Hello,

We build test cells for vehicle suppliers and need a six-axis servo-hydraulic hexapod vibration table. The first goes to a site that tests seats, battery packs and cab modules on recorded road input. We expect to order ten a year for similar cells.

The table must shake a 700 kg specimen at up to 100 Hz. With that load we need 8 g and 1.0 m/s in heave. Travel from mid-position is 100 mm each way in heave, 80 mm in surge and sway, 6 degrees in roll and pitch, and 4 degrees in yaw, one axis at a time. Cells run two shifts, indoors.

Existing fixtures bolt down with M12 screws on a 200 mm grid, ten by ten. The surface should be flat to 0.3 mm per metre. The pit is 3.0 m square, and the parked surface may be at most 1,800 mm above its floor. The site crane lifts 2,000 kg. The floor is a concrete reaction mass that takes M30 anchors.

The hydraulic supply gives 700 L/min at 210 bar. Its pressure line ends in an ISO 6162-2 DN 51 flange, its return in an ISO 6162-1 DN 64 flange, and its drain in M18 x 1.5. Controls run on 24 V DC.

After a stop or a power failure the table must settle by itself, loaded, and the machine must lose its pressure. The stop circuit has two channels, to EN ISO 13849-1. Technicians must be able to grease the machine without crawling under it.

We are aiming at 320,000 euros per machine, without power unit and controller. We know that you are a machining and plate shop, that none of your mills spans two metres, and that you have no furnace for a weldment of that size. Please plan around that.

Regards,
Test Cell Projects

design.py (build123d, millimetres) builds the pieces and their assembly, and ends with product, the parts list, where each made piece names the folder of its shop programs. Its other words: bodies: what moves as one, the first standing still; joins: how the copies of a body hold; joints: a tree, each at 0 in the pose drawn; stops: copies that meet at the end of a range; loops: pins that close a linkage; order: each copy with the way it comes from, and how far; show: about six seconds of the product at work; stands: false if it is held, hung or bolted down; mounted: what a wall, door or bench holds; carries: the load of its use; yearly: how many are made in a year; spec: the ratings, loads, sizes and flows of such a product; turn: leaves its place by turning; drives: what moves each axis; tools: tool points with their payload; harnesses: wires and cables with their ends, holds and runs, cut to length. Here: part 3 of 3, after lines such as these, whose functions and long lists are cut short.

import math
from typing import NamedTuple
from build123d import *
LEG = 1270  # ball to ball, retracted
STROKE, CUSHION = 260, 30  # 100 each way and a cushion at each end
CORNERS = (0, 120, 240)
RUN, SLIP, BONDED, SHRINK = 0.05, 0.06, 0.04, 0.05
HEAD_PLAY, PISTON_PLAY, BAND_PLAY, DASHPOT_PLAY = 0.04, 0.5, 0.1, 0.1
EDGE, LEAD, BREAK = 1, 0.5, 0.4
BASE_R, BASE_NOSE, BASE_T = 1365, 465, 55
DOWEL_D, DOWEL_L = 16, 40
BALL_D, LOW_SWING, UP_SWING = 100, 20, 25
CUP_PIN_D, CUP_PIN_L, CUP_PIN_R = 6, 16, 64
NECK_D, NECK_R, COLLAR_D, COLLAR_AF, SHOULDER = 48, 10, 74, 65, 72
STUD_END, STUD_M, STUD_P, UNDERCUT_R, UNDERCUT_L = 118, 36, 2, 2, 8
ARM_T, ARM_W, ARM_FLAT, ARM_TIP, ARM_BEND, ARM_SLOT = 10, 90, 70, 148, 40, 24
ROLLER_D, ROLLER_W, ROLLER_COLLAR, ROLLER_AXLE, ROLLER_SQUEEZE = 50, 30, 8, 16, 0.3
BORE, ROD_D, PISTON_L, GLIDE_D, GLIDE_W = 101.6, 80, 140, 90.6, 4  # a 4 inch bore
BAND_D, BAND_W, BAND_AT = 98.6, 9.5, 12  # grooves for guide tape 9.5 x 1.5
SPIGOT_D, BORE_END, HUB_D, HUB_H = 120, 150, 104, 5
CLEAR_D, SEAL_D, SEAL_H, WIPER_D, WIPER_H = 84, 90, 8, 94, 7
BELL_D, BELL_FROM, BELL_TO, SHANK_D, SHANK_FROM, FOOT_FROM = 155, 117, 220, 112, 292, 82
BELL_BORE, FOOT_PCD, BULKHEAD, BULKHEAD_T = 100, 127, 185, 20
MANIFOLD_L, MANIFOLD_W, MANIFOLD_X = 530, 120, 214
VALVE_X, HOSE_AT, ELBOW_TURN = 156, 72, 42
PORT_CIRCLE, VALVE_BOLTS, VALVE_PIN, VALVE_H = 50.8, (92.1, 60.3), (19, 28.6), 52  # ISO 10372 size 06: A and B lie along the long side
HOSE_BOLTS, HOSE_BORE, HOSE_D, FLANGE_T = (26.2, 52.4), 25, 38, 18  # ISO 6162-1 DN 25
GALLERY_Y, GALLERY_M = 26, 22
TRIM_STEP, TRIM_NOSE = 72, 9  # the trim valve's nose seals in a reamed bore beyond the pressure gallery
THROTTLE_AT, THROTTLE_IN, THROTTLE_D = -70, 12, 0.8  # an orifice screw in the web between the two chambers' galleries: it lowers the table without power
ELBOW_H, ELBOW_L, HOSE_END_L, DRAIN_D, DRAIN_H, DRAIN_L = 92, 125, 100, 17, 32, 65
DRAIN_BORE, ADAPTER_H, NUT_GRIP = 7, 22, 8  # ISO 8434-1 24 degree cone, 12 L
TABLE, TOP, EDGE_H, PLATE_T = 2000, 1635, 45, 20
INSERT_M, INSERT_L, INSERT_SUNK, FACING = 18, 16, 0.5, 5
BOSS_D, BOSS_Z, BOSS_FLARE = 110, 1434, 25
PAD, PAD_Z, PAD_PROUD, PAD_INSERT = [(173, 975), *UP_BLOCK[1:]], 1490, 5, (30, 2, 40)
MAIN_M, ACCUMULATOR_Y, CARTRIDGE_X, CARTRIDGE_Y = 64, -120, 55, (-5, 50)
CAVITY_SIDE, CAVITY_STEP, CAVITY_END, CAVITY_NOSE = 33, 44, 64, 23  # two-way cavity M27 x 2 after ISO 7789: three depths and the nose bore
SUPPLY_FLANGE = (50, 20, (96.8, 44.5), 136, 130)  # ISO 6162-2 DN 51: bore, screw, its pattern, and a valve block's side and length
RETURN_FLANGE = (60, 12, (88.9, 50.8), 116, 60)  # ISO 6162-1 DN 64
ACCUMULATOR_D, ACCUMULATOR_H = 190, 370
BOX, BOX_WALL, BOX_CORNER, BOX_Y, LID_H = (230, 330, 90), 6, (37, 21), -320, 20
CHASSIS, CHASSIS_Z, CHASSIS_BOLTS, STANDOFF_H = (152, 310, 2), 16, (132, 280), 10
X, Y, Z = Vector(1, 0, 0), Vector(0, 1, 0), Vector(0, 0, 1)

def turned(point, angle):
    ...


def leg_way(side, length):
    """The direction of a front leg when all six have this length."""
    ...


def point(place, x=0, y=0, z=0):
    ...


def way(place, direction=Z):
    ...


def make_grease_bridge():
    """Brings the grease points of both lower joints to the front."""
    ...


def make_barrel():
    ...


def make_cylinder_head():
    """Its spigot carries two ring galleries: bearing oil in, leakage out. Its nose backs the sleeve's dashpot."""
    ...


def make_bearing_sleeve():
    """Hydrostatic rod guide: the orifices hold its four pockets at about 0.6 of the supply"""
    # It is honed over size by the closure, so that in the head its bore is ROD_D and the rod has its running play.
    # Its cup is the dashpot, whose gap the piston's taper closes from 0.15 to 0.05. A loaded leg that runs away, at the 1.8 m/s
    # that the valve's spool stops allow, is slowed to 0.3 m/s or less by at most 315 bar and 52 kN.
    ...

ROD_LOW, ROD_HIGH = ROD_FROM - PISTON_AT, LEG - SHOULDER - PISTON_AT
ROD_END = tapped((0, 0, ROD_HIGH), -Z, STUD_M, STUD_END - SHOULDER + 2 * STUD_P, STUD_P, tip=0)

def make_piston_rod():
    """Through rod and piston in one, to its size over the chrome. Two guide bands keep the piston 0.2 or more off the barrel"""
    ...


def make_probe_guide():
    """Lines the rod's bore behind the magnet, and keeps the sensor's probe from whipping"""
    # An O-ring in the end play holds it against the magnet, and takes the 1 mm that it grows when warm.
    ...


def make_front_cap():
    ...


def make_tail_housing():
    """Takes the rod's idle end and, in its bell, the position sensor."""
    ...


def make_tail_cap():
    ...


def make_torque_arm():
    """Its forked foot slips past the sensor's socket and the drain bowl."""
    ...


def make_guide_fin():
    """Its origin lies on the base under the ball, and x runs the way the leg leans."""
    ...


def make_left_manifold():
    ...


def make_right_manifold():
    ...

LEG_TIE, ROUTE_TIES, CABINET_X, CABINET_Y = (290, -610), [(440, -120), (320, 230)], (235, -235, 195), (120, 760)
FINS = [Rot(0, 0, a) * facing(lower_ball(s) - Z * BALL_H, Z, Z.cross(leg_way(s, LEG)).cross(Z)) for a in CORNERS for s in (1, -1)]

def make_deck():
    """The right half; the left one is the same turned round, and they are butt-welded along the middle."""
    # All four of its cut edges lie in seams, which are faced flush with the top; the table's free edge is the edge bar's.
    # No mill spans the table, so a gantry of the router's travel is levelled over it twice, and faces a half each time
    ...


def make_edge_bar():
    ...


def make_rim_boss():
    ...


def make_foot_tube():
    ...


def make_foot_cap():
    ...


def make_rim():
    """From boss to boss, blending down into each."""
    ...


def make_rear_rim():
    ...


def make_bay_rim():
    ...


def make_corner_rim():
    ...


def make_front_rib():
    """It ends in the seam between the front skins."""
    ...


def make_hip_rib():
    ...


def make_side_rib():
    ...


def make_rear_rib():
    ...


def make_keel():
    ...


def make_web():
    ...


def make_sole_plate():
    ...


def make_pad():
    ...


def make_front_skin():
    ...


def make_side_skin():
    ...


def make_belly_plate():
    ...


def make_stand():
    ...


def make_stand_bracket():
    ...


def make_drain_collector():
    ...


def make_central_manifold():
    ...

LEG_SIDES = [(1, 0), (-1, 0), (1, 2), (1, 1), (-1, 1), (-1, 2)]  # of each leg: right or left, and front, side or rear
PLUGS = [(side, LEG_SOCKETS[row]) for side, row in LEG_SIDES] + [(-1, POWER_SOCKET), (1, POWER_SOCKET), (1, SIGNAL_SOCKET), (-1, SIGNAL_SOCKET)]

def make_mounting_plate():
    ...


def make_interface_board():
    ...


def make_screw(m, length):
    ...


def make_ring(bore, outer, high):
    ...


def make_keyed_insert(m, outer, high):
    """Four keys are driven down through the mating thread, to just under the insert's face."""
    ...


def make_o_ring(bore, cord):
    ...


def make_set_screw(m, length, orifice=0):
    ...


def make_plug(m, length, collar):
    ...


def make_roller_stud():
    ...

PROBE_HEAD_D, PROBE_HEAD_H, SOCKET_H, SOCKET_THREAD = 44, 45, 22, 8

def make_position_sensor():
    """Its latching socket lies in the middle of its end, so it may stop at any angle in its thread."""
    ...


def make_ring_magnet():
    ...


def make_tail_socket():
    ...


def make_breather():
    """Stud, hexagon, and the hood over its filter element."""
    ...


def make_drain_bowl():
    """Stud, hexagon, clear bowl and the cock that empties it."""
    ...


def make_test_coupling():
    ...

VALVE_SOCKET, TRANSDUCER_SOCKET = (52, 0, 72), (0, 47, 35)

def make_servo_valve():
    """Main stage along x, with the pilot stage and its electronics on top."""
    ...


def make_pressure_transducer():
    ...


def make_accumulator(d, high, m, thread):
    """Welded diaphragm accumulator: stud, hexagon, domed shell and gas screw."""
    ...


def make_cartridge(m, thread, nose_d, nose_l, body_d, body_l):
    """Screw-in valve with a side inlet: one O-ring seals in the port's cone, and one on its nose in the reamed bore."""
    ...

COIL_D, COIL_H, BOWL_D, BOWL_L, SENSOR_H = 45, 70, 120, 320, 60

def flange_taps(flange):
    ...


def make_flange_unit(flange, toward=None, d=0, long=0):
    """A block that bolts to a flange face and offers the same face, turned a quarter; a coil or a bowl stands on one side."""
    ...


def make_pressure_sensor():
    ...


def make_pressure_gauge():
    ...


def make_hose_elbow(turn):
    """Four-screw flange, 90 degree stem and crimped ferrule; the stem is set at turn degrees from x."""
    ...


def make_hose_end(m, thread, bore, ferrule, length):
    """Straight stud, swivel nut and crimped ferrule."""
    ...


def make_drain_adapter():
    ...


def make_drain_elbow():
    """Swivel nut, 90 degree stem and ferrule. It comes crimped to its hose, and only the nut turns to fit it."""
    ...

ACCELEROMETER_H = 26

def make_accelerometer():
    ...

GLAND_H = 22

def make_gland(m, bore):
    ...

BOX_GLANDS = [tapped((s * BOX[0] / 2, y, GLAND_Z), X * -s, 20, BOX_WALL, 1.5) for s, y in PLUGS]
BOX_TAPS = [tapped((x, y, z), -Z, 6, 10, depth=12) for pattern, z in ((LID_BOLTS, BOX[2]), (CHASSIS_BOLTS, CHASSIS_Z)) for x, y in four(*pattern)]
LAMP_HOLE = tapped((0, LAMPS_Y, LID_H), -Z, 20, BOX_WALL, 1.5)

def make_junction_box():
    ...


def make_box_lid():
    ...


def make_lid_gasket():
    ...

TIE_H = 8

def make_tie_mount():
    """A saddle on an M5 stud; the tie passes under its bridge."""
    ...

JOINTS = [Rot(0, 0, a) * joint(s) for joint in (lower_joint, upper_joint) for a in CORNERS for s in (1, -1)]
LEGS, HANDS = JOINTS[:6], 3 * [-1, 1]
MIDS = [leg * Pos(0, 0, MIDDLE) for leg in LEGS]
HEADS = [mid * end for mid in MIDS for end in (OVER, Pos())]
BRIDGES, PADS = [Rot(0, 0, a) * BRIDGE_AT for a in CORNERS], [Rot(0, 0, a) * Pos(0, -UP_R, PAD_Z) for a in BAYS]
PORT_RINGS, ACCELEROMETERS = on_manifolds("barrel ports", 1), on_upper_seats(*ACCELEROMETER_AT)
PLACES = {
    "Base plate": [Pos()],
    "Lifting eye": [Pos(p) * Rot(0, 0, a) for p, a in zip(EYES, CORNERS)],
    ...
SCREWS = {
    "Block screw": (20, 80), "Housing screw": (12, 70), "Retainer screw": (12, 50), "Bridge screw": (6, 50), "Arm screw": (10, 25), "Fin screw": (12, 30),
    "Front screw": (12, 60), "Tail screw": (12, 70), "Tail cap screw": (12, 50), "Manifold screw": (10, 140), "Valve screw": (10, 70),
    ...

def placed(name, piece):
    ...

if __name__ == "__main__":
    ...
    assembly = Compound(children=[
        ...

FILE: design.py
        *placed("Grease bridge", make_grease_bridge()),  # Grease bridge
        *placed("Bridge O-ring", make_o_ring(9, 2.5)),  # Bridge O-ring
        *placed("Bridge screw", make_screw(*SCREWS["Bridge screw"])),  # Bridge screw
        *placed("Housing screw", make_screw(*SCREWS["Housing screw"])),  # Housing screw
        *placed("Retainer screw", make_screw(*SCREWS["Retainer screw"])),  # Retainer screw
        *placed("Torque arm", make_torque_arm()),  # Torque arm
        *placed("Arm screw", make_screw(*SCREWS["Arm screw"])),  # Arm screw
        *placed("Roller stud", make_roller_stud()),  # Roller stud
        *placed("Roller tyre", make_ring(ROLLER_AXLE, ROLLER_D, ROLLER_W)),  # Roller tyre
        *placed("Guide fin", make_guide_fin()),  # Guide fin
        *placed("Fin screw", make_screw(*SCREWS["Fin screw"])),  # Fin screw
        *placed("Barrel", make_barrel()),  # Barrel
        *placed("Piston rod", make_piston_rod()),  # Piston rod
        *placed("Piston seal", make_ring(GLIDE_D, BORE + 1.4, GLIDE_W)),  # Piston seal
        *placed("Guide band", make_ring(BAND_D, BORE - BAND_PLAY, BAND_W)),  # Guide band
        *placed("Ring magnet", make_ring_magnet()),  # Ring magnet
        *placed("Magnet screw", make_screw(*SCREWS["Magnet screw"])),  # Magnet screw
        *placed("Probe guide", make_probe_guide()),  # Probe guide
        *placed("Guide O-ring", make_o_ring(15, 5)),  # Guide O-ring
        *placed("Bleed plug", make_set_screw(10, 8)),  # Bleed plug
        *placed("Cylinder head", make_cylinder_head()),  # Cylinder head
        *placed("Bearing sleeve", make_bearing_sleeve()),  # Bearing sleeve
        *placed("Restrictor", make_set_screw(6, 6, orifice=0.2)),  # Restrictor
        *placed("Head O-ring", make_o_ring(114.5, 3)),  # Head O-ring
        *placed("Rod seal", make_ring(ROD_D - 1, SEAL_D, SEAL_H)),  # Rod seal
        *placed("Rod wiper", make_ring(ROD_D - 1, WIPER_D, WIPER_H)),  # Rod wiper
        *placed("Front cap", make_front_cap()),  # Front cap
        *placed("Front screw", make_screw(*SCREWS["Front screw"])),  # Front screw
        *placed("Tail housing", make_tail_housing()),  # Tail housing
        *placed("Tail screw", make_screw(*SCREWS["Tail screw"])),  # Tail screw
        *placed("Position sensor", make_position_sensor()),  # Position sensor
        *placed("Tail socket", make_tail_socket()),  # Tail socket
        *placed("Breather", make_breather()),  # Breather
        *placed("Drain bowl", make_drain_bowl()),  # Drain bowl
        *placed("Tail cap", make_tail_cap()),  # Tail cap
        *placed("Tail cap screw", make_screw(*SCREWS["Tail cap screw"])),  # Tail cap screw
        *placed("Right manifold", make_right_manifold()),  # Right manifold
        *placed("Left manifold", make_left_manifold()),  # Left manifold
        *placed("Port O-ring", make_o_ring(20, 2.5)),  # Port O-ring
        *placed("Feed O-ring", make_o_ring(9, 2.5)),  # Feed O-ring
        *placed("Manifold screw", make_screw(*SCREWS["Manifold screw"])),  # Manifold screw
        *placed("Gallery plug", make_plug(GALLERY_M, 12, 27)),  # Gallery plug
        *placed("Test plug", make_plug(14, 12, 19)),  # Test plug
        *placed("Throttle", make_set_screw(6, 6, orifice=THROTTLE_D)),  # Throttle
        *placed("Trim valve", make_cartridge(14, 12, TRIM_NOSE - RUN, 92, 12, 18)),  # Trim valve
        *placed("Cross-port relief", make_cartridge(27, 17, CAVITY_NOSE - RUN, CAVITY_END - 3, 22, 32)),  # Cross-port relief
        *placed("Tap O-ring", make_o_ring(9, 2.5)),  # Tap O-ring
        *placed("Servo valve", make_servo_valve()),  # Servo valve
        *placed("Valve screw", make_screw(*SCREWS["Valve screw"])),  # Valve screw
        *placed("Pressure transducer", make_pressure_transducer()),  # Pressure transducer
        *placed("Transducer screw", make_screw(*SCREWS["Transducer screw"])),  # Transducer screw
        *placed("Leg accumulator", make_accumulator(74, 96, 18, 12)),  # Leg accumulator
        *placed("Right hose elbow", make_hose_elbow(ELBOW_TURN)),  # Right hose elbow
        *placed("Left hose elbow", make_hose_elbow(-ELBOW_TURN)),  # Left hose elbow
        *placed("Flange screw", make_screw(*SCREWS["Flange screw"])),  # Flange screw
        *placed("Drain adapter", make_drain_adapter()),  # Drain adapter

        *placed("Drain elbow", make_drain_elbow()),  # Drain elbow
        *placed("Manifold tie mount", make_tie_mount()),  # Manifold tie mount
        *placed("Tail tie mount", make_tie_mount()),  # Tail tie mount
        *placed("Base tie mount", make_tie_mount()),  # Base tie mount
        *placed("Deck", make_deck()),  # Deck
        *placed("Edge bar", make_edge_bar()),  # Edge bar
        *placed("Rim boss", make_rim_boss()),  # Rim boss
        *placed("Foot tube", make_foot_tube()),  # Foot tube
        *placed("Foot cap", make_foot_cap()),  # Foot cap
        *placed("Rim", make_rim()),  # Rim
        *placed("Bay rim", make_bay_rim()),  # Bay rim
        *placed("Corner rim", make_corner_rim()),  # Corner rim
        *placed("Rear rim", make_rear_rim()),  # Rear rim
        *placed("Front rib", make_front_rib()),  # Front rib
        *placed("Hip rib", make_hip_rib()),  # Hip rib
        *placed("Side rib", make_side_rib()),  # Side rib
        *placed("Rear rib", make_rear_rib()),  # Rear rib
        *placed("Keel", make_keel()),  # Keel
        *placed("Web", make_web()),  # Web
        *placed("Sole plate", make_sole_plate()),  # Sole plate
        *placed("Pad", make_pad()),  # Pad
        *placed("Pad insert", make_ring(20, PAD_INSERT[0], PAD_INSERT[2])),  # Pad insert
        *placed("Front skin", make_front_skin()),  # Front skin
        *placed("Side skin", make_side_skin()),  # Side skin
        *placed("Belly plate", make_belly_plate()),  # Belly plate
        *placed("Fixture insert", make_keyed_insert(12, INSERT_M, INSERT_L)),  # Fixture insert
        *placed("Accelerometer", make_accelerometer()),  # Accelerometer
        *placed("Block tie mount", make_tie_mount()),  # Block tie mount
        *placed("Stand", make_stand()),  # Stand
        *placed("Stand bracket", make_stand_bracket()),  # Stand bracket
        *placed("Bracket screw", make_screw(*SCREWS["Bracket screw"])),  # Bracket screw
        *placed("Stand screw", make_screw(*SCREWS["Stand screw"])),  # Stand screw
        *placed("Drain collector", make_drain_collector()),  # Drain collector
        *placed("Collector screw", make_screw(*SCREWS["Collector screw"])),  # Collector screw
        *placed("Drain hose end", make_hose_end(18, 12, DRAIN_BORE, 22, DRAIN_L)),  # Drain hose end
        *placed("Test coupling", make_test_coupling()),  # Test coupling
        *placed("Central manifold", make_central_manifold()),  # Central manifold
        *placed("Centre screw", make_screw(*SCREWS["Centre screw"])),  # Centre screw
        *placed("Centre plug", make_plug(MAIN_M, 20, 72)),  # Centre plug
        *placed("Cross plug", make_plug(14, 12, 19)),  # Cross plug
        *placed("Main hose end", make_hose_end(33, 18, HOSE_BORE, 44, HOSE_END_L)),  # Main hose end
        *placed("Main accumulator", make_accumulator(ACCUMULATOR_D, ACCUMULATOR_H, 42, 19)),  # Main accumulator
        *placed("Relief valve", make_cartridge(27, 17, CAVITY_NOSE - RUN, CAVITY_END - 3, 24, 60)),  # Relief valve
        *placed("Dump valve", make_cartridge(27, 17, CAVITY_NOSE - RUN, CAVITY_END - 3, COIL_D, COIL_H)),  # Dump valve
        *placed("Bleed valve", make_cartridge(27, 17, CAVITY_NOSE - RUN, CAVITY_END - 3, 30, 45)),  # Bleed valve
        *placed("Pressure gauge", make_pressure_gauge()),  # Pressure gauge
        *placed("Pressure sensor", make_pressure_sensor()),  # Pressure sensor
        *placed("Isolation valve", make_flange_unit(SUPPLY_FLANGE, Y, COIL_D, COIL_H)),  # Isolation valve
        *placed("Line filter", make_flange_unit(SUPPLY_FLANGE, Y, BOWL_D, BOWL_L)),  # Line filter
        *placed("Isolation screw", make_screw(*SCREWS["Isolation screw"])),  # Isolation screw
        *placed("Return check valve", make_flange_unit(RETURN_FLANGE)),  # Return check valve
        *placed("Return screw", make_screw(*SCREWS["Return screw"])),  # Return screw
        *placed("Junction box", make_junction_box()),  # Junction box
        *placed("Box screw", make_screw(*SCREWS["Box screw"])),  # Box screw
        *placed("Box gland", make_gland(20, 12)),  # Box gland
        *placed("Mounting plate", make_mounting_plate()),  # Mounting plate
        *placed("Plate screw", make_screw(*SCREWS["Plate screw"])),  # Plate screw
        *placed("Standoff", make_ring(3, 4.2, STANDOFF_H)),  # Standoff
        *placed("Interface board", make_interface_board()),  # Interface board
        *placed("Board screw", make_screw(*SCREWS["Board screw"])),  # Board screw
        *placed("Box lid", make_box_lid()),  # Box lid
        *placed("Lid gasket", make_lid_gasket()),  # Lid gasket
        *placed("Lamp window", make_plug(20, 8, 24)),  # Lamp window
        *placed("Lid screw", make_screw(*SCREWS["Lid screw"])),  # Lid screw
    ])


# ---------------------------------------------------------------- pieces and joins

SIX, TWELVE = range(1, 7), range(1, 13)
STEEL, ALLOY, LIGHT, STRONG, BRONZE = "structural steel S355", "alloy steel 42CrMo4", "aluminium 6061-T6", "aluminium 7075-T6", "phosphor bronze"
YELLOW, BLACK, GREY, RED = "#f5c800 paint", "#0d0b0c paint", "#77777a paint", "#6e1418 paint"
ON_DECK = ["Edge bar", "Rim boss", "Foot tube", "Pad", "Keel", "Front rib", "Hip rib", "Side rib", "Rear rib", "Rim", "Bay rim", "Corner rim", "Rear rim", "Web"]
WELDMENT = ["Deck", *ON_DECK, "Foot cap", "Sole plate", "Belly plate", "Front skin", "Side skin"]


def share(name, n=1, of=1):
    """The n-th of so many equal shares of a piece's copies."""
    count = len(PLACES[name]) // of
    return [f"{name}-{k + 1}" for k in range((n - 1) * count, n * count)]


def place_of(copy):
    name, _, number = copy.rpartition("-")
    return PLACES[name][int(number) - 1]


def handed(piece, leg):
    return share(f"{'Right' if leg % 2 else 'Left'} {piece}", (leg + 1) // 2, 3)


def made(names, material, finish):
    return {name: {"folder": name.lower().replace(" ", "_"), "material": material, "finish": finish} for name in names}


def thread(male, d, pitch, z0, z1):
    return {"male": male, "d": d, "pitch": pitch, "from": [0, 0, z0], "to": [0, 0, z1]}


def unit(name, grams, finish="zinc steel", stud=None, material="steel", **more):
    threads = {"threads": [thread(True, stud[0], stud[1], 0, -stud[2])]} if stud else {}
    return {"bought": name, "grams": grams, "finish": finish, "material": material, **threads, **more}


def threads_of(holes):
    return [{"male": False, "d": h.tap, "pitch": h.pitch, "from": h.at, "to": h.at + h.along * h.tap_depth} for h in holes]


ROLLER = "stud track roller 50 x 30, M12, sealed bearings, polyurethane tyre 92 Shore A, 1.5 kN"
ENCLOSURE = "die-cast aluminium enclosure 330 x 230 x 110, IP66"
pieces = {
    **made(WELDMENT, LIGHT, YELLOW),
    **made(["Base plate"], STEEL, BLACK),
    **made(["Torque arm", "Guide fin"], "mild steel S235", BLACK),
    **made(["Lower block"], STRONG, "#9097a2 anodised aluminium"),
    **made(["Upper block"], STRONG, "aluminium"),
    **made(["Drain collector", "Grease bridge"], LIGHT, "aluminium"),
    **made(["Joint housing", "Retainer"], ALLOY, "nickel"),
    **made(["Inner cup", "Outer cup", "Bearing sleeve"], BRONZE, "bronze"),
    **made(["Shim"], "stainless steel 430", "stainless steel"),
    **made(["Probe guide"], "acetal (POM)", "white plastic"),
    **made(["Ball stud"], ALLOY, "blackened steel"),
    **made(["Piston rod"], ALLOY, "chrome"),
    **made(["Barrel", "Cylinder head", "Front cap", "Tail housing", "Tail cap"], ALLOY, BLACK),
    **made(["Left manifold", "Right manifold", "Central manifold"], STRONG, BLACK),
    **made(["Stand", "Stand bracket"], "mild steel S235", GREY),
    **made(["Mounting plate"], "galvanised steel DX51D", "zinc steel"),
    **made(["Interface board"], "FR4", "green"),
    **made(["Diamond pin"], ALLOY, "blackened steel"),
    # Class 12.9, torqued and set in thread-locking compound, which is not listed as a join for each
    # The block screws take 350 N m: 120 kN each, and 165 MPa under their hardened washers.
    **{name: {"bought": f"ISO4762 M{m}x{length}"} for name, (m, length) in SCREWS.items()},
    "Magnet screw": {"bought": "ISO4762 M4x20", "material": "stainless steel 316", "finish": "stainless steel"},  # A4, not magnetic, and locked like the rest
    "Cup pin": {"bought": f"ISO2338 {CUP_PIN_D}x{CUP_PIN_L}"},
    "Block dowel": {"bought": f"ISO2338 {DOWEL_D}x{DOWEL_L}"},
    "Block washer": {"bought": "ISO7089 M20"},
    "Standoff": {"bought": f"STANDOFF M3x{STANDOFF_H}"},
    "Head O-ring": {"bought": "ORING 114.5x3", "material": "rubber NBR"},
    "Port O-ring": {"bought": "ORING 20x2.5", "material": "rubber NBR"},
    **{name: {"bought": "ORING 9x2.5", "material": "rubber NBR"} for name in ("Feed O-ring", "Tap O-ring", "Bridge O-ring")},
    "Guide O-ring": {"bought": "ORING 15x5", "material": "rubber NBR"},
    "Lifting eye": unit("high-tensile lifting eye bolt M20, grade 8, 2.3 t in any direction", 450, stud=(20, 2.5, 30)),
    "Levelling screw": unit("levelling set screw DIN 913 M24 x 60, yellow zinc", 160, "#8f8a4a zinc steel", (24, 3, BASE_T + 5)),
    "Fixture insert": unit("key-locking insert M12 in M18 x 1.5, 16 long, four keys", 18, "stainless steel", (INSERT_M, 1.5, -INSERT_L), "stainless steel 303"),
    "Pad insert": unit("key-locking steel insert M20 in M30 x 2, 40 long", 120, stud=(*PAD_INSERT[:2], -PAD_INSERT[2])),
    "Grease nipple": unit("cone grease nipple DIN 71412 A M8 x 1", 4, stud=(8, 1, 5.5)),
    "Ball wiper": unit("wiper ring for a 100 ball, 96 x 5", 10, "black rubber", material="rubber NBR"),
    "Disc spring": unit("disc spring DIN 2093 C 112, 112 x 57 x 3, free height 6.9", 172, "blackened steel", material="spring steel"),
    "Roller stud": unit(ROLLER, 85, stud=(12, 1.75, ARM_T - EDGE)),
    "Roller tyre": unit(ROLLER, 90, "black rubber", material="rubber PU"),
    "Piston seal": unit("PTFE-faced piston seal 101.6 x 90.6 x 4", 11, "black rubber", material="rubber NBR"),
    "Guide band": unit("piston guide tape of bronze-filled PTFE, 9.5 x 1.5, scarf-cut from the coil", 13, "#6b5a3c plastic", material="PTFE", flexible=True),
    "Rod seal": unit("rod lip seal 80 x 90 x 8", 12, "black rubber", material="rubber NBR"),
    "Rod wiper": unit("press-in rod wiper 80 x 94 x 7", 22, "black rubber", material="rubber NBR"),
    "Restrictor": unit("orifice screw M6 x 6, 0.2 bore, with screen", 1, "stainless steel", (6, 1, 6), "stainless steel 303"),
    "Throttle": unit("orifice screw M6 x 6, 0.8 bore, with screen", 1, "stainless steel", (6, 1, 6), "stainless steel 303"),
    "Ring magnet": unit("position ring magnet 63.5 x 16, four holes on 41.3, with its non-magnetic spacer", 75, "black plastic", material="PA6-GF30"),
    "Position sensor": unit("magnetostrictive position sensor, 270 stroke from 30 off its flange, 24 V 2 W, 0 to 10 V", 550, "stainless steel", (18, 1.5, 18)),
    "Servo valve": unit("two-stage servo valve ISO 10372-06 with its seals, 228 L/min with spool stops at 190, 315 bar, spool centred without power, electronics 24 V 7 W", 3500, "aluminium"),
    "Pressure transducer": unit("differential pressure transducer 350 bar, 24 V, 4 to 20 mA", 900, "aluminium"),
    "Accelerometer": unit("IEPE accelerometer 50 g, M6 stud", 25, "stainless steel", (6, 1, 8)),
    "Leg accumulator": unit("hydraulic diaphragm accumulator 0.16 L, 250 bar, ISO 6149 M18 x 1.5 stud with its seal", 1000, BLACK, (18, 1.5, 12)),
    "Main accumulator": unit("hydraulic diaphragm accumulator 6 L, 250 bar, ISO 6149 M42 x 2 stud with its seal", 19000, RED, (42, 2, 19)),
    "Trim valve": unit("cartridge needle valve M14 x 1.5 with its seals, 350 bar", 70, stud=(14, 1.5, 12)),
    # It keeps the chambers under 250 bar when the servo valve shuts on a moving leg.
    "Cross-port relief": unit("direct-acting two-way cartridge relief valve M27 x 2 with its seals, 150 L/min, set to 220 bar in both directions", 300, stud=(27, 2, 17)),
    # It guards the accumulators; the power unit has its own relief for the pumps' flow.
    "Relief valve": unit("cartridge relief valve M27 x 2 with its seals, side inlet, set to 230 bar", 420, stud=(27, 2, 17)),
    "Dump valve": unit("cartridge solenoid valve M27 x 2 with its seals, normally open, 24 V 20 W", 750, "black plastic", (27, 2, 17)),
    "Bleed valve": unit("cartridge needle valve M27 x 2 with its seals and a hand knob, 350 bar", 350, stud=(27, 2, 17)),
    "Pressure gauge": unit("glycerine-filled gauge 63, 0 to 400 bar, adjustable ISO 6149 M14 x 1.5 stud with its seal", 230, "stainless steel", (14, 1.5, 11)),
    "Pressure sensor": unit("pressure transmitter 400 bar, 24 V, 4 to 20 mA, ISO 6149 M14 x 1.5 stud with its seal", 80, "stainless steel", (14, 1.5, 11)),
    "Isolation valve": unit("pilot-operated soft-start isolation valve, ISO 6162-2 DN 51 with its seal, 1000 L/min, 350 bar, normally closed, solenoid 24 V 20 W",
                            15000, BLACK, threads=threads_of(flange_taps(SUPPLY_FLANGE))),
    "Line filter": unit("flanged last-chance filter, ISO 6162-2 DN 51 with its seal, 800 L/min, 315 bar", 30000, BLACK, threads=threads_of(flange_taps(SUPPLY_FLANGE))),
    "Return check valve": unit("flange check valve, ISO 6162-1 DN 64 with its seal, 1100 L/min", 4800, BLACK, threads=threads_of(flange_taps(RETURN_FLANGE))),
    "Gallery plug": unit("screw plug DIN 908 M22 x 1.5 with its seal", 45, stud=(GALLERY_M, 1.5, 12)),
    **{name: unit("screw plug DIN 908 M14 x 1.5 with its seal", 18, stud=(14, 1.5, 12)) for name in ("Test plug", "Cross plug")},
    "Centre plug": unit("screw plug DIN 908 M64 x 2 with its seal", 580, stud=(MAIN_M, 2, 20)),
    "Right hose elbow": unit("hose elbow DN 25 with ISO 6162-1 flange and its seal, set right", 950),
    "Left hose elbow": unit("hose elbow DN 25 with ISO 6162-1 flange and its seal, set left", 950),
    "Main hose end": unit("hose fitting DN 25, ISO 6149 M33 x 2 stud with its seal", 650, stud=(33, 2, 18)),
    "Drain adapter": unit("stud adapter ISO 8434-1 12 L, M18 x 1.5 stud with its seal", 60, threads=[thread(True, 18, 1.5, 0, -12), thread(True, 18, 1.5, 11, ADAPTER_H)]),
    "Drain elbow": unit("hose elbow DN 10 with swivel nut M18 x 1.5, ISO 8434-1 12 L cone with its seal", 110, threads=[thread(False, 18, 1.5, -NUT_GRIP, 0)]),
    "Bleed plug": unit("taper screw plug DIN 906 M10 x 1 with its thread seal", 4, stud=(10, 1, 8)),
    "Test coupling": unit("capped test coupling, M14 x 1.5 stud with its seal", 90, stud=(14, 1.5, 11)),
    "Drain hose end": unit("hose fitting DN 10, M18 x 1.5 stud with its seal", 140, stud=(18, 1.5, 12)),
    "Tail socket": unit("M12 panel socket, 4 poles, IP67, front-mounting M16 x 1.5, with its seal and leads", 25, "nickel", (16, 1.5, SOCKET_THREAD), "brass"),
    "Breather": unit("breather filter M22 x 1.5 with its seal, 10 um, 400 L/min", 45, "black plastic", (22, 1.5, 12), "PA6-GF30"),
    "Drain bowl": unit("clear sight bowl with drain cock, M12 x 1.5 stud with its seal", 20, "clear", (12, 1.5, 9), "PA12"),
    "Junction box": unit(ENCLOSURE, 3700, GREY, material="aluminium A380", threads=threads_of(BOX_GLANDS + BOX_TAPS)),
    "Box lid": unit(f"lid of the {ENCLOSURE}", 1500, GREY, material="aluminium A380", threads=threads_of([LAMP_HOLE])),
    "Lid gasket": unit(f"gasket of the {ENCLOSURE}", 8, "black rubber", material="rubber NBR"),
    "Box gland": unit("EMC cable gland M20 x 1.5, IP68, with an insert to suit its cables", 25, "nickel", (20, 1.5, 8), "brass"),
    "Lamp window": unit("clear blanking plug M20 x 1.5 with its seal", 5, "clear", (20, 1.5, 8), "polycarbonate"),
    **{f"{where} tie mount": unit("nylon cable tie mount on a steel M5 stud", 4, "black plastic", (5, 0.8, 8)) for where in ("Manifold", "Tail", "Block", "Base")},
}
pieces["Ball stud"]["threads"] = [thread(True, STUD_M, STUD_P, SHOULDER + UNDERCUT_L, STUD_END)]
pieces["Piston rod"]["threads"] = [thread(False, STUD_M, STUD_P, ROD_HIGH, ROD_HIGH - ROD_END.tap_depth)]
pieces["Fixture insert"]["threads"].append(thread(False, 12, 1.75, INSERT_L, 0))
pieces["Pad insert"]["threads"].append(thread(False, 20, 2.5, PAD_INSERT[2], 0))
pieces["Tail cap"]["threads"] = [thread(False, STUD_M, STUD_P, SHOULDER, BELL_FROM + HUB_H)]

# MIG seams of the table: each piece, and what it is welded to. Right and left follow each other.
ASTRIDE = ["Edge bar-1", "Edge bar-3", "Rim boss-4", "Foot tube-1", "Pad-2", "Keel-2", "Front rib-1"]
seams = {copy: share("Deck") if copy in ASTRIDE else share("Deck", 1 if point(place_of(copy), BOSS_D).X > 0 else 2, 2) for name in ON_DECK for copy in share(name)}
seams["Deck-2"] = ["Deck-1"]
seams["Front rib-1"] += ["Foot tube-1", "Rim boss-4"]
seams["Belly plate-1"] = share("Keel") + share("Foot tube")
for n in (1, 2, 3):
    seams[f"Foot cap-{n}"] = [f"Foot tube-{n}"]
    seams[f"Keel-{n}"] += [f"Foot tube-{n}", f"Foot tube-{n % 3 + 1}", *share("Web", n, 3)]
    seams[f"Pad-{n}"] += share("Web", n, 3)
    seams[f"Sole plate-{n}"] = [f"Keel-{n}", f"Pad-{n}", *share("Web", n, 3)]
for n, bosses, pad in ((1, (5, 6, 7), "Pad-1"), (2, (1, 2, 3), "Pad-3")):
    front, middle, rear = (f"Rim boss-{k}" for k in bosses)
    seams[f"Rim-{n}"] += ["Rim boss-4", front]
    seams[f"Rim-{n + 2}"] += [middle, rear]
    seams[f"Bay rim-{n}"] += [middle, pad]
    seams[f"Corner rim-{n}"] += [front, pad]
    seams[f"Rear rim-{n}"] += [rear, "Pad-2"]
    seams[f"Hip rib-{n}"] += ["Foot tube-1", front]
    seams[f"Side rib-{n}"] += [f"Foot tube-{n + 1}", middle]
    seams[f"Rear rib-{n}"] += [f"Foot tube-{n + 1}", rear]
    seams[f"Front skin-{n}"] = [f"Rim-{n}", "Front rib-1", f"Hip rib-{n}"]
    seams[f"Side skin-{n}"] = [f"Rim-{n + 2}", f"Side rib-{n}", f"Rear rib-{n}"]

LOCATORS = ["Block dowel", "Diamond pin"]
# The outer cups lie in retaining compound.
SEATED = [("Cup pin", "Joint housing", "press"), ("Outer cup", "Retainer", "glue"), ("Bearing sleeve", "Cylinder head", "press"), ("Rod wiper", "Cylinder head", "press")]
joins = [
    *[[a, b, "weld"] for a, others in seams.items() for b in others],
    *[[f"{a}-{n}", f"{b}-{n}", how] for a, b, how in SEATED for n in TWELVE],
    # A setting bar, laid over the round dowel, holds each diamond pin's lands square to their line while it is pressed in.
    *[[f"{pin}-{n}", "Base plate-1" if n < 4 else f"Pad-{n - 3}", "press"] for n in SIX for pin in LOCATORS],
    *[[post, "Mounting plate-1", "press"] for post in share("Standoff")],
    # Thread-locking compound, and 1200 N m: 167 kN keep the collar shut under the peak pull and its bending.
    *[[f"Ball stud-{n + k}", f"{end}-{n}", "glue"] for k, end in ((0, "Tail cap"), (6, "Piston rod")) for n in SIX],
]


# ---------------------------------------------------------------- order of assembly


def put(copies, side=None, travel=0):
    copies = [copies] if isinstance(copies, str) else copies
    return {"put": copies, "from": side, "travel": travel} if travel else {"put": copies}


def fit(name, travel=None, n=1, of=1):
    """Steps that bring these copies in along their own axes, one step for each direction."""
    steps = {}
    for copy in share(name, n, of):
        axis = way(place_of(copy))
        steps.setdefault(tuple(round(v, 3) for v in axis), put([], axis, travel or SCREWS[name][1] + 5))["put"].append(copy)
    return list(steps.values())


def fit_round(copies, frame, spare, clear, aside=0):
    """Steps for a ring of screws under an overhang: each comes in from the side, then along its axis."""
    steps, axis, across = [], way(frame), way(frame, Y)
    for copy in copies:
        place, length = place_of(copy), SCREWS[copy.rpartition("-")[0]][1]
        outward = axis.cross(place.position - frame.position).cross(axis).normalized()
        approach = [axis * aside + across * math.copysign(aside, outward.dot(across))] if aside else []
        steps.append({"put": [copy], "path": [way(place) * (length + spare), outward * clear, *approach]})
    return steps


def housing_screws(n):
    return fit_round(share("Housing screw", n, 12), JOINTS[n - 1], 15, 30, 120)


def joint_groups(n):
    out, nipple = way(JOINTS[n - 1]), [] if n in SIX else fit("Grease nipple", 15, n, 12)
    return [
        {"group": f"retainer {n}", "steps": [put(f"Retainer-{n}"), put(f"Ball wiper-{n}", -out, 50), put(f"Outer cup-{n}", -out, 50)]},
        {"group": f"joint {n}", "steps": [put(f"Joint housing-{n}"), *nipple, put(f"Cup pin-{n}", out, 60), put(f"Disc spring-{n}", out, 60), put(f"Inner cup-{n}", out, 60),
                                          put(f"Ball stud-{n}", out, 70), put(f"@retainer {n}", out, 130),
                                          *[put(half, way(place_of(half), Y), 100) for half in share("Shim", n, 12)], *fit("Retainer screw", None, n, 12)]},
    ]


def restraint_steps(n):
    under, away = way(LEGS[n - 1], X), way(FINS[n - 1], X)
    rollers = [put(list(pair), under, 15) for pair in zip(share("Roller stud", n, 6), share("Roller tyre", n, 6))]
    return [{"group": f"arm {n}", "steps": [put(f"Torque arm-{n}"), *rollers]}, put(f"@arm {n}", under, 65), *fit("Arm screw", 120, n, 6),
            put(f"Guide fin-{n}", away, 90), {"put": share("Fin screw", n, 6), "path": [Z * 35, away * 250]}]


def bridge_steps(n):
    return [{"group": f"bridge {n}", "steps": [put(f"Grease bridge-{n}"), *fit("Grease nipple", 15, n, 6), *fit("Bridge O-ring", 10, n, 3)]},
            put(f"@bridge {n}", way(BRIDGES[n - 1], Y), 60), *fit("Bridge screw", None, n, 3)]


def head_group(n):
    out = way(HEADS[n - 1])
    return {"group": f"head {n}", "steps": [put(f"Cylinder head-{n}"), put(f"Bearing sleeve-{n}", -out, 120), *fit("Restrictor", 20, n, 12), put(f"Rod seal-{n}", out, 30),
                                            put(f"Rod wiper-{n}", out, 30), *[put(ring, -out, 170) for ring in share("Head O-ring", n, 12)[::-1]]]}


def leg_groups(n):
    up, under, inward = way(LEGS[n - 1]), way(LEGS[n - 1], X), way(LEGS[n - 1], Y * -HANDS[n - 1])

    def its(name, travel=None):
        return fit(name, travel, n, 6)

    return [
        *joint_groups(n), *joint_groups(n + 6), head_group(2 * n - 1), head_group(2 * n),
        {"group": f"rod {n}", "steps": [put(f"Piston rod-{n}"), put(f"Piston seal-{n}", up, 520), {"put": share("Guide band", n, 6), "in_place": "wound"},
                                        *its("Guide O-ring", 330), put(f"Probe guide-{n}", -up, 330), *its("Ring magnet", 25), *its("Magnet screw", 30)]},
        {"group": f"manifold {n}", "steps": [
            put(handed("manifold", n)), *its("Gallery plug", 20), *its("Throttle", 60), *its("Test plug", 20), *its("Trim valve", 110), *its("Cross-port relief", 70), *its("Manifold tie mount", 15),
            *its("Port O-ring", 10), *its("Feed O-ring", 10), *its("Tap O-ring", 10), *its("Drain adapter", 20), *its("Leg accumulator", 20), *its("Pressure transducer", 100), *its("Transducer screw"),
            *its("Servo valve", 100), *its("Valve screw"), put(handed("hose elbow", n), inward, 20),
            *[step for k, elbow in enumerate(handed("hose elbow", n), 2 * n - 1) for step in fit_round(share("Flange screw", k, 12), place_of(elbow), 2, 50)]]},
        {"group": f"leg {n}", "steps": [
            put(f"Barrel-{n}"), *its("Bleed plug", 15), put(f"@rod {n}", up, 900), put(f"@head {2 * n - 1}", -up, 450), put(f"@head {2 * n}", up, 240), put(f"Front cap-{n}", up, 40), *its("Front screw"),
            put(f"Tail housing-{n}", -up, 260), *fit_round(share("Tail screw", n, 6), LEGS[n - 1], 15, 60), *its("Position sensor", 400), *its("Tail socket", 15), *its("Tail tie mount", 15),
            *its("Breather", 25), *its("Drain bowl", 15), put(f"@manifold {n}", under, 40), *its("Manifold screw"), put(f"Tail cap-{n}", -up, 20), *its("Tail cap screw"),
            put(f"@joint {n}", -up, 60), put(f"@joint {n + 6}", up, 60)]},
    ]


order = [
    {"group": "weldment", "steps": [put("Deck-1"), put("Deck-2", -X, 30), *[put(copy, -Z, 400) for name in WELDMENT[1:] for copy in share(name)]]},
    {"group": "table", "steps": [put("@weldment"), *fit("Fixture insert", 30), *fit("Pad insert", 50), *[put(share(pin, 2, 2), -Z, 30) for pin in LOCATORS], *fit("Upper block", 300),
                                 *fit("Block washer", 200, 2, 2), *fit("Block screw", 260, 2, 2), *fit("Accelerometer", 15), *fit("Block tie mount", 15)]},
    *[group for n in SIX for group in leg_groups(n)],
    {"group": "supply", "steps": [put("Central manifold-1"), *fit("Centre plug", 25), *fit("Cross plug", 20), *fit("Main hose end", 25), *fit("Relief valve", 70),
                                  *fit("Bleed valve", 70), *fit("Pressure sensor", 20), *fit("Dump valve", 70), *fit("Pressure gauge", 20), *fit("Isolation valve", 20),
                                  *fit("Isolation screw", None, 1, 2), *fit("Line filter", 20), *fit("Isolation screw", None, 2, 2),
                                  *fit("Return check valve", 20), *fit("Return screw")]},
    {"group": "stand", "steps": [put("Stand-1"), put("Drain collector-1", Y, 20), *fit("Collector screw"), *fit("Drain hose end", 20), *fit("Test coupling", 15)]},
    {"group": "board", "steps": [put("Mounting plate-1"), put(share("Standoff"), -Z, 20), *fit("Interface board", 10), *fit("Board screw")]},
    {"group": "box", "steps": [put("Junction box-1"), *fit("Box gland", 15), put("@board", Z, 90), *fit("Plate screw", 90)]},
    {"group": "lid", "steps": [put("Box lid-1"), put("Lid gasket-1", -Z, 10), *fit("Lamp window", 15)]},
    put("Base plate-1"), *fit("Lifting eye", 40), *fit("Levelling screw", 60), *[put(share(pin, 1, 2), Z, 30) for pin in LOCATORS],
    *fit("Stand bracket", 20), *fit("Bracket screw"), put("@stand", -Y, 30), *fit("Stand screw"),
    put("@box", Z, 30), *fit("Box screw", 100), put("@supply", Z, 30), *fit("Centre screw"), *fit("Main accumulator", 30), *fit("Base tie mount", 15),
    *fit("Lower block", 30), *fit("Block washer", 240, 1, 2), *fit("Block screw", 300, 1, 2),
    # A crane slings each leg by its waist, and a trestle props it until the table is bolted on.
    # The preload keeps each upper housing where a template has set it for the table to land on.
    *[step for n in SIX for step in (put(f"@leg {n}", way(JOINTS[n - 1]), 20), *housing_screws(n), *restraint_steps(n))],
    *[step for n in (1, 2, 3) for step in bridge_steps(n)],
    put("@table", Z, 300), *[step for n in TWELVE[6:] for step in housing_screws(n)],
    *fit("Drain elbow", 15), put("@lid", Z, 30), *fit("Lid screw", 60),
]


# ---------------------------------------------------------------- motion

SOCKET = ["Joint housing", "Grease nipple", "Cup pin", "Disc spring", "Inner cup", "Outer cup", "Shim", "Retainer", "Ball wiper", "Housing screw", "Retainer screw"]
CYLINDER = ["Barrel", "Bleed plug", "Cylinder head", "Bearing sleeve", "Restrictor", "Head O-ring", "Rod seal", "Rod wiper", "Front cap", "Front screw",
            "Tail housing", "Tail screw", "Position sensor", "Tail socket", "Tail cap", "Tail cap screw", "Port O-ring", "Feed O-ring", "Manifold screw", "Gallery plug",
            "Test plug", "Throttle", "Trim valve", "Servo valve", "Valve screw", "Pressure transducer", "Transducer screw", "Leg accumulator", "Flange screw", "Drain elbow",
            "Drain adapter", "Cross-port relief", "Tap O-ring", "Breather", "Drain bowl", "Manifold tie mount", "Tail tie mount", "Torque arm", "Arm screw", "Roller stud", "Roller tyre"]
ROD = ["Piston rod", "Piston seal", "Guide band", "Probe guide", "Guide O-ring", "Ring magnet", "Magnet screw"]
bodies = {
    "base": ["Base plate-1"],
    **{f"cylinder {n}": [*[copy for name in CYLINDER for copy in share(name, n, 6)], f"Ball stud-{n}", *handed("manifold", n), *handed("hose elbow", n)] for n in SIX},
    **{f"rod {n}": [*[copy for name in ROD for copy in share(name, n, 6)], f"Ball stud-{n + 6}"] for n in SIX},
    "table": [*[copy for name in (*WELDMENT, "Fixture insert", "Pad insert", "Upper block", "Accelerometer", "Block tie mount") for copy in share(name)],
              *[copy for name in (*SOCKET, *LOCATORS, "Block washer", "Block screw") for copy in share(name, 2, 2)]],
}
NEUTRAL = leg_way(1, LEG + STROKE / 2).Z * (LEG + STROKE / 2) - leg_way(1, LEG).Z * LEG  # the table's rise to mid-stroke


def pose(seconds, x=0, y=0, z=0, pitch=0, roll=0, yaw=0):
    """The six strokes that bring the table to this place from neutral."""
    centre = Pos(0, 0, JOINTS[-1].position.Z)
    table = Pos(x, y, z + NEUTRAL) * centre * Rot(pitch, roll, yaw) * centre.inverse()
    return {"move": {f"leg {n}": round(((table * JOINTS[n + 5]).position - LEGS[n - 1].position).length - LEG, 1) for n in SIX}, "seconds": seconds}


# ---------------------------------------------------------------- cables and hoses
# The control cabinet, the guard fence and the power unit (700 L/min, the mean of a full-speed heave) stand apart. The power unit's
# lines bolt to the filter (210 bar) and the return check valve, and screw into the back of the drain collector. Rails on the interface board:
#   +24V  24 V 5 A from the cabinet on J8.1 and J8.2, behind fuse F1. It stays on at a stop.
#   COIL  24 V 1.7 A behind the force-guided relays K1 and K2 in series. The cabinet's safety relay holds them in on two channels of opposite
#         polarity (J8.3, J8.4), and resets only if their break contacts report on J8.5 that both have dropped.
# Leg n plugs into Jn: servo valve (+24V, 0.3 A, command CMDn), position sensor (+24V, 0.1 A, POSn), pressure transducer (loop DPn)
# and accelerometer (ACCn). Each signal runs as a pair, with a return of its own, to the cabinet's drivers and inputs on J9 or J10; screens end in the glands.
# J7 feeds the isolation and the dump valve from COIL, 0.85 A each, which the cabinet switches one by one on J8.6 and J8.7, and the supply's pressure sensor (J8.8).
# At a stop the controller brakes and parks the table, and the relays drop one second later whatever it has done: the oil is shut off and the accumulators empty.


def pair(signal, n):
    return [f"{signal}{n}", f"{signal}{n}_RET"]


def leg_nets(n):
    return [f"VALVE{n}", "GND", *pair("CMD", n), f"SENSE{n}", "GND", *pair("POS", n), *pair("DP", n), *pair("ACC", n)]


def signal_nets(side):
    return [net for n in SIX if LEG_SIDES[n - 1][0] == side for signal in ("CMD", "POS", "DP", "ACC") for net in pair(signal, n)]


SOLENOID_NETS = ["COIL", "ISOLATE", "COIL", "DUMP", "AUX", "PRESSURE"]
SUPPLY_AMPS = {"VIN": 5, "GND": 5, "STOP1": 0.03, "STOP2": 0.03, "DROPPED": 0.02, "ISOLATE": 0.85, "DUMP": 0.85, "PRESSURE": 0.02}


def end_on(copy, by, at, out, **ways):
    place = place_of(copy)
    return {"on": copy, "by": by, "at": point(place, *at), "out": way(place, out), **{word: way(place, v) for word, v in ways.items()}}


def tie_on(copy, along, bundle):
    return {"tie": copy, "at": point(place_of(copy), z=TIE_H + bundle / 2), "along": along}


def gland_hold(copy):
    return {"by": copy, "at": point(place_of(copy), z=GLAND_H / 2), "along": way(place_of(copy))}


def spiral(*via):
    return {"via": list(via), "cover": "spiral"}


# For the front, side and rear leg: free lengths along the base, and the way through the tie between them
BASE_RUNS, ROUTE_WAYS = [[280], [310, "route", 445], [360, "route", 660]], [None, (-0.5, -1), (-0.2, -1)]
POSITION_PINS = [(5, 1, "brown"), (6, 3, "blue"), (7, 2, "white"), (8, 4, "black")]  # on the board, in the M12 plug
IN_BOX, LAID_AFTER = 62, share("Housing screw")[-1]  # free length from a gland to its plug


def route_tie(side, k):
    return f"Base tie mount-{len(LEGS) + (len(ROUTE_TIES) if side < 0 else 0) + k}"


def leg_harness(n):
    """It is laid on the bench, and led to the box and the table once the leg stands."""
    leg, hand, (side, row), nets = LEGS[n - 1], HANDS[n - 1], LEG_SIDES[n - 1], leg_nets(n)
    down, corner = -way(leg), CORNERS[(n - 1) // 2]
    command = (2, 4) if hand > 0 else (4, 2)  # a right leg's valve has A and B the other way round, so its command pair is crossed

    def cable(kind, d, to, pins, amps):
        return {"kind": kind, "d": d, "from": "board", "to": to, "cores": [[nets[a - 1], str(a), str(b), colour, amps] for a, b, colour in pins]}

    on_base = {"base": tie_on(f"Base tie mount-{n}", turned(Y, corner), 12), "box": gland_hold(f"Box gland-{n}")}
    to_tie = (place_of(f"Block tie mount-{n}").position - ACCELEROMETERS[n - 1].position).normalized()
    if row:
        on_base["route"] = tie_on(route_tie(side, row), Vector(side * ROUTE_WAYS[row][0], ROUTE_WAYS[row][1]), 12)
    return {
        "name": f"Leg {n}", "after": share("Manifold screw", n, 6)[-1],
        "ends": {"board": {"board": "Interface board-1", "ref": f"J{n}", "out": X * side, "fitted_in_place": True, "keyed": "coding pins", "after": LAID_AFTER},
                 "valve": end_on(f"Servo valve-{n}", "M12 4", VALVE_SOCKET, X, row=Z, exit=Y),
                 "pressure": end_on(f"Pressure transducer-{n}", "M12 4", TRANSDUCER_SOCKET, Y, row=Z),
                 "acceleration": {**end_on(f"Accelerometer-{n}", "SMA", (0, 0, ACCELEROMETER_H), Z, row=X), "exit": to_tie, "keyed": "label", "after": LAID_AFTER},
                 "position": {**end_on(f"Tail socket-{n}", "M12 4", (0, 0, SOCKET_H), Z, row=X), "keyed": "label", "after": LAID_AFTER}},
        "holds": {"top": tie_on(f"Manifold tie mount-{2 * n - 1}", down, 3), "low": tie_on(f"Manifold tie mount-{2 * n}", down, 8), "tail": tie_on(f"Tail tie mount-{n}", down, 10),
                  "block": {**tie_on(f"Block tie mount-{n}", to_tie, 3), "after": LAID_AFTER}, **{name: {**hold, "after": LAID_AFTER} for name, hold in on_base.items()}},
        "runs": [["acceleration", 70, "block", 660, point(leg, 170, -hand * 240, 1130), "top"], ["top", 510, "low"], ["valve", 280 if hand > 0 else 380, "low"], ["low", 300, "tail"], ["pressure", 230, "tail"],
                 ["tail", 660, point(leg, 230, -hand * 80, 180), "base"], ["position", 470, point(leg, 230, -hand * 70, 170), "base"], spiral("base", *BASE_RUNS[row], "box"), ["box", IN_BOX, "board"]],
        "cables": [cable("4x0.25 screened robot cable", 5.2, "valve", [(1, 1, "brown"), (2, 3, "blue"), (3, command[0], "white"), (4, command[1], "black")], 0.3),
                   cable("4x0.14 screened robot cable", 4.5, "position", POSITION_PINS, 0.1),
                   cable("2x0.25 screened robot cable", 4.5, "pressure", [(9, 1, "brown"), (10, 3, "blue")], 0.02),
                   cable("low-noise coax", 2.5, "acceleration", [(11, 1, "white"), (12, 2, "black")], 0.004)],
    }


def sensor_lead(n):
    """The tail socket's own leads: a service loop round the sensor's head, long enough for any way that its thread leaves it facing."""
    leg, nets, beside = LEGS[n - 1], leg_nets(n), PROBE_HEAD_D / 2 + 8
    return {
        "name": f"Sensor lead {n}", "after": f"Tail socket-{n}",
        "ends": {"socket": {**end_on(f"Tail socket-{n}", "lead", (0, 0, -SOCKET_THREAD), -Z, row=X), "pitch": 1.5},
                 "sensor": end_on(f"Position sensor-{n}", "JST GH 4", (0, 0, PROBE_HEAD_H), Z, row=Y)},
        "runs": [["socket", 190, point(leg, 0, beside, BULKHEAD - PROBE_HEAD_H / 2), point(leg, -38, 8, BULKHEAD - PROBE_HEAD_H), "sensor"]],
        "wires": [[nets[a - 1], f"socket.{pin}", f"sensor.{pin}", f"AWG26 PTFE {colour}", 0.1] for a, pin, colour in POSITION_PINS],
    }


def hose(name, kind, d, a, b, length, *points):
    return {"name": name, "ends": {"a": a, "b": b}, "runs": [["a", length, *points, "b"]], "cables": [{"kind": kind, "d": d, "from": "a", "to": "b"}]}


def hose_end(fitting, block, at, out):
    return {**end_on(fitting, "fitting", at, out), "on": block, "drawn": fitting}


MAIN_HOSE, DRAIN_HOSE = "black hydraulic hose DN 25, 280 bar, bend radius 150", "black hydraulic hose DN 10"
# For the front, side and rear leg on the right: free length and way of the pressure, return and drain hose
HOSE_RUNS = [
    [(1140, (660, -330, 380)), (1080, (560, -330, 220)), (1150, (430, -940, 350), (260, -720, 250))],
    [(1070, (660, -140, 380)), (1030, (640, -30, 240)), (1680, (990, 100, 330), (640, -300, 360))],
    [(940, (140, 810, 450), (90, 670, 220)), (925, (210, 800, 330), (100, 650, 125)), (1960, (530, 820, 310), (260, 200, 450))],
]


def leg_hoses(n):
    (side, row), (manifold,) = LEG_SIDES[n - 1], handed("manifold", n)
    out, runs = turned(X, -HANDS[n - 1] * ELBOW_TURN), [(length, *[(side * x, y, z) for x, y, z in points]) for length, *points in HOSE_RUNS[row]]
    mains = [hose(f"{use} hose {n}", MAIN_HOSE, HOSE_D, hose_end(elbow, manifold, out * ELBOW_L + Z * ELBOW_H, out),
                  hose_end(f"Main hose end-{(1 if side > 0 else 7) + 2 * row + k}", "Central manifold-1", (0, 0, HOSE_END_L), Z), *runs[k])
             for k, (use, elbow) in enumerate(zip(("Pressure", "Return"), handed("hose elbow", n)))]
    return mains + [hose(f"Drain hose {n}", DRAIN_HOSE, DRAIN_D, hose_end(f"Drain elbow-{n}", manifold, (DRAIN_L, 0, DRAIN_H), X),
                         hose_end(f"Drain hose end-{2 * row + (1 if side > 0 else 2)}", "Drain collector-1", (0, 0, DRAIN_L), Z), *runs[2])]


solenoids = {
    "name": "Solenoids", "after": LAID_AFTER,
    "ends": {"board": {"board": "Interface board-1", "ref": "J7", "out": -X, "fitted_in_place": True},
             "isolation": {**end_on("Isolation valve-1", "M12 4", (0, SUPPLY_FLANGE[-2] / 2 + COIL_H, SUPPLY_FLANGE[-1] / 2), Y, row=Z), "exit": -Y, "keyed": "label"},
             "dump": {**end_on("Dump valve-1", "M12 4", (0, 0, COIL_H), Z, row=Y), "exit": -X, "keyed": "label"},
             "sensor": {**end_on("Pressure sensor-1", "M12 4", (0, 0, SENSOR_H), Z, row=Y), "exit": -X, "keyed": "label"}},
    "holds": {"box": gland_hold("Box gland-7"), "block": tie_on(share("Base tie mount")[-1], Y, 10)},
    "runs": [["board", IN_BOX, "box"], spiral("box", 425, (-185, -190, 190), (-110, -80, 275), "block"), ["block", 235, "isolation"], ["block", 120, "dump"], ["block", 155, "sensor"]],
    "cables": [{"kind": "2x0.5 cable", "d": 5, "from": "board", "to": to,
                "cores": [[SOLENOID_NETS[pin - 1], str(pin), plus, "brown", amps], [SOLENOID_NETS[pin], str(pin + 1), "3", "blue", amps]]}
               for pin, to, plus, amps in ((1, "isolation", "4", 0.85), (3, "dump", "4", 0.85), (5, "sensor", "1", 0.02))],
}
CABINET_D = 10


def cabinet_cable(name, k, plug, length, kind, cores):
    """It leaves the base at the rear edge."""
    side, y = PLUGS[plug - 1]
    near, far = (f"Base tie mount-{len(LEGS) + 2 * len(ROUTE_TIES) + 2 * k + row}" for row in (1, 2))
    edge = (CABINET_X[k], CABINET_Y[1] + 120, BASE_T + TIE_H + CABINET_D / 2)
    return {"name": name, "after": LAID_AFTER,
            "ends": {"board": {"board": "Interface board-1", "ref": f"J{plug}", "out": X * side, "fitted_in_place": True, "keyed": "label"},
                     "cabinet": {"by": "open", "at": edge, "out": -Y}},
            "holds": {"box": gland_hold(f"Box gland-{plug}"), "near": tie_on(near, Y, CABINET_D), "far": tie_on(far, Y, CABINET_D)},
            "runs": [["board", IN_BOX, "box", length, (CABINET_X[k] + side * 15, BOX_Y + y + 90, BASE_T + 15), "near", 645, "far", 120, "cabinet"]],
            "cables": [{"kind": kind, "d": CABINET_D, "from": "board", "to": "cabinet",
                        "cores": [[net, str(pin), str(pin), "black", amps] for pin, (net, amps) in enumerate(cores.items(), 1)]}]}

harnesses = [
    *map(leg_harness, SIX), *map(sensor_lead, SIX), solenoids,
    *[cabinet_cable(f"{name} signal cable", k, 9 + k, 480, "24x0.14 screened cable, twisted pairs", dict.fromkeys(signal_nets(side), 0.02))
      for k, (name, side) in enumerate((("Right", 1), ("Left", -1)))],
    cabinet_cable("Supply cable", 2, 8, 395, "8x1.0 cable", SUPPLY_AMPS),
    *[h for n in SIX for h in leg_hoses(n)],
]

# Oil from the inlet to a leg's hose, and from that hose to the leg's servo valve
flows = [
    {"of": "oil", "bar": 210, "bore": 20, "in": point(place_of("Line filter-1"), z=SUPPLY_FLANGE[-1] - 10), "out": point(place_of("Main hose end-1"), z=HOSE_END_L - 10)},
    {"of": "oil", "bar": 210, "bore": 12, "in": point(place_of("Right hose elbow-1"), *turned((ELBOW_L - 10, 0, ELBOW_H), ELBOW_TURN)),
     "out": point(MIDS[0], VALVE_X, -MANIFOLD_W / 2, PORT_CIRCLE / 2)},
]

product = {
    "name": "Six-axis servo-hydraulic hexapod vibration table",
    "yearly": 10,
    "pieces": pieces,
    "bodies": bodies,
    "joins": joins,
    "joints": [
        *[{"name": f"lower ball {n}", "type": "ball", "on": "base", "moves": f"cylinder {n}", "at": leg.position, "axis": way(leg),
           "range": {"tilt": [-LOW_SWING, LOW_SWING], "lean": [-LOW_SWING, LOW_SWING], "turn": [-3, 3]}} for n, leg in zip(SIX, LEGS)],
        # A rod is also free to turn in its cylinder, which moves nothing
        *[{"name": f"leg {n}", "type": "slide", "on": f"cylinder {n}", "moves": f"rod {n}", "at": mid.position, "axis": way(mid), "range": [0, STROKE]}
          for n, mid in zip(SIX, MIDS)],
        {"name": "upper ball 1", "type": "ball", "on": "rod 1", "moves": "table", "at": JOINTS[6].position, "axis": way(LEGS[0]), "range": [-UP_SWING, UP_SWING]},
    ],
    "loops": [{"between": [f"rod {n}", "table"], "type": "ball", "at": JOINTS[n + 5].position, "axis": way(LEGS[n - 1])} for n in SIX[1:]],
    "stops": [{"joint": f"leg {n}", "at": at, "between": [f"Piston rod-{n}", f"Bearing sleeve-{head}"]} for n in SIX for at, head in ((0, 2 * n - 1), (STROKE, 2 * n))],
    # 21 MPa on 3080 mm2 at stall, two thirds of it at full flow. The controller works between the cushions; no ball passes its swing, whichever stops the pistons run to.
    "drives": [{"joint": f"leg {n}", "by": [f"Barrel-{n}", f"Piston rod-{n}"], "rated": 42900, "peak": 64300, "speed": 1000} for n in SIX],
    "tools": [{"on": "Deck-1", "at": [0, 0, TOP], "payload_kg": 700}],
    "carries": [{"on": share("Deck"), "newtons": 6900}],
    "order": order,
    "harnesses": harnesses,
    "show": [pose(1), *[pose(0.4, **{axis: s * size}) for axis, size in (("z", 115), ("x", 100), ("y", 120), ("roll", 7), ("pitch", 7), ("yaw", 5)) for s in (1, -1)],
             pose(0.3), pose(0.9, z=-NEUTRAL)],
    "stands": False,  # it does when idle, but at work twelve M30 anchors hold it on a reaction mass
    "mounted": ["Base plate-1"],
    "spec": {
        "size": [2600, 2425, TOP],
        "grams": 3950000,
        "volts": 24,
        "mates": [["Fixture insert-1", "M12"], ["Line filter-1", "M20"], ["Return check valve-1", "M12"], ["Drain collector-1", "M18x1.5"]],
        "loads": [{"in": copy, "bar": 210} for copy in ("Barrel-1", "Right manifold-1", "Central manifold-1")],
        "flows": flows,
    },
}
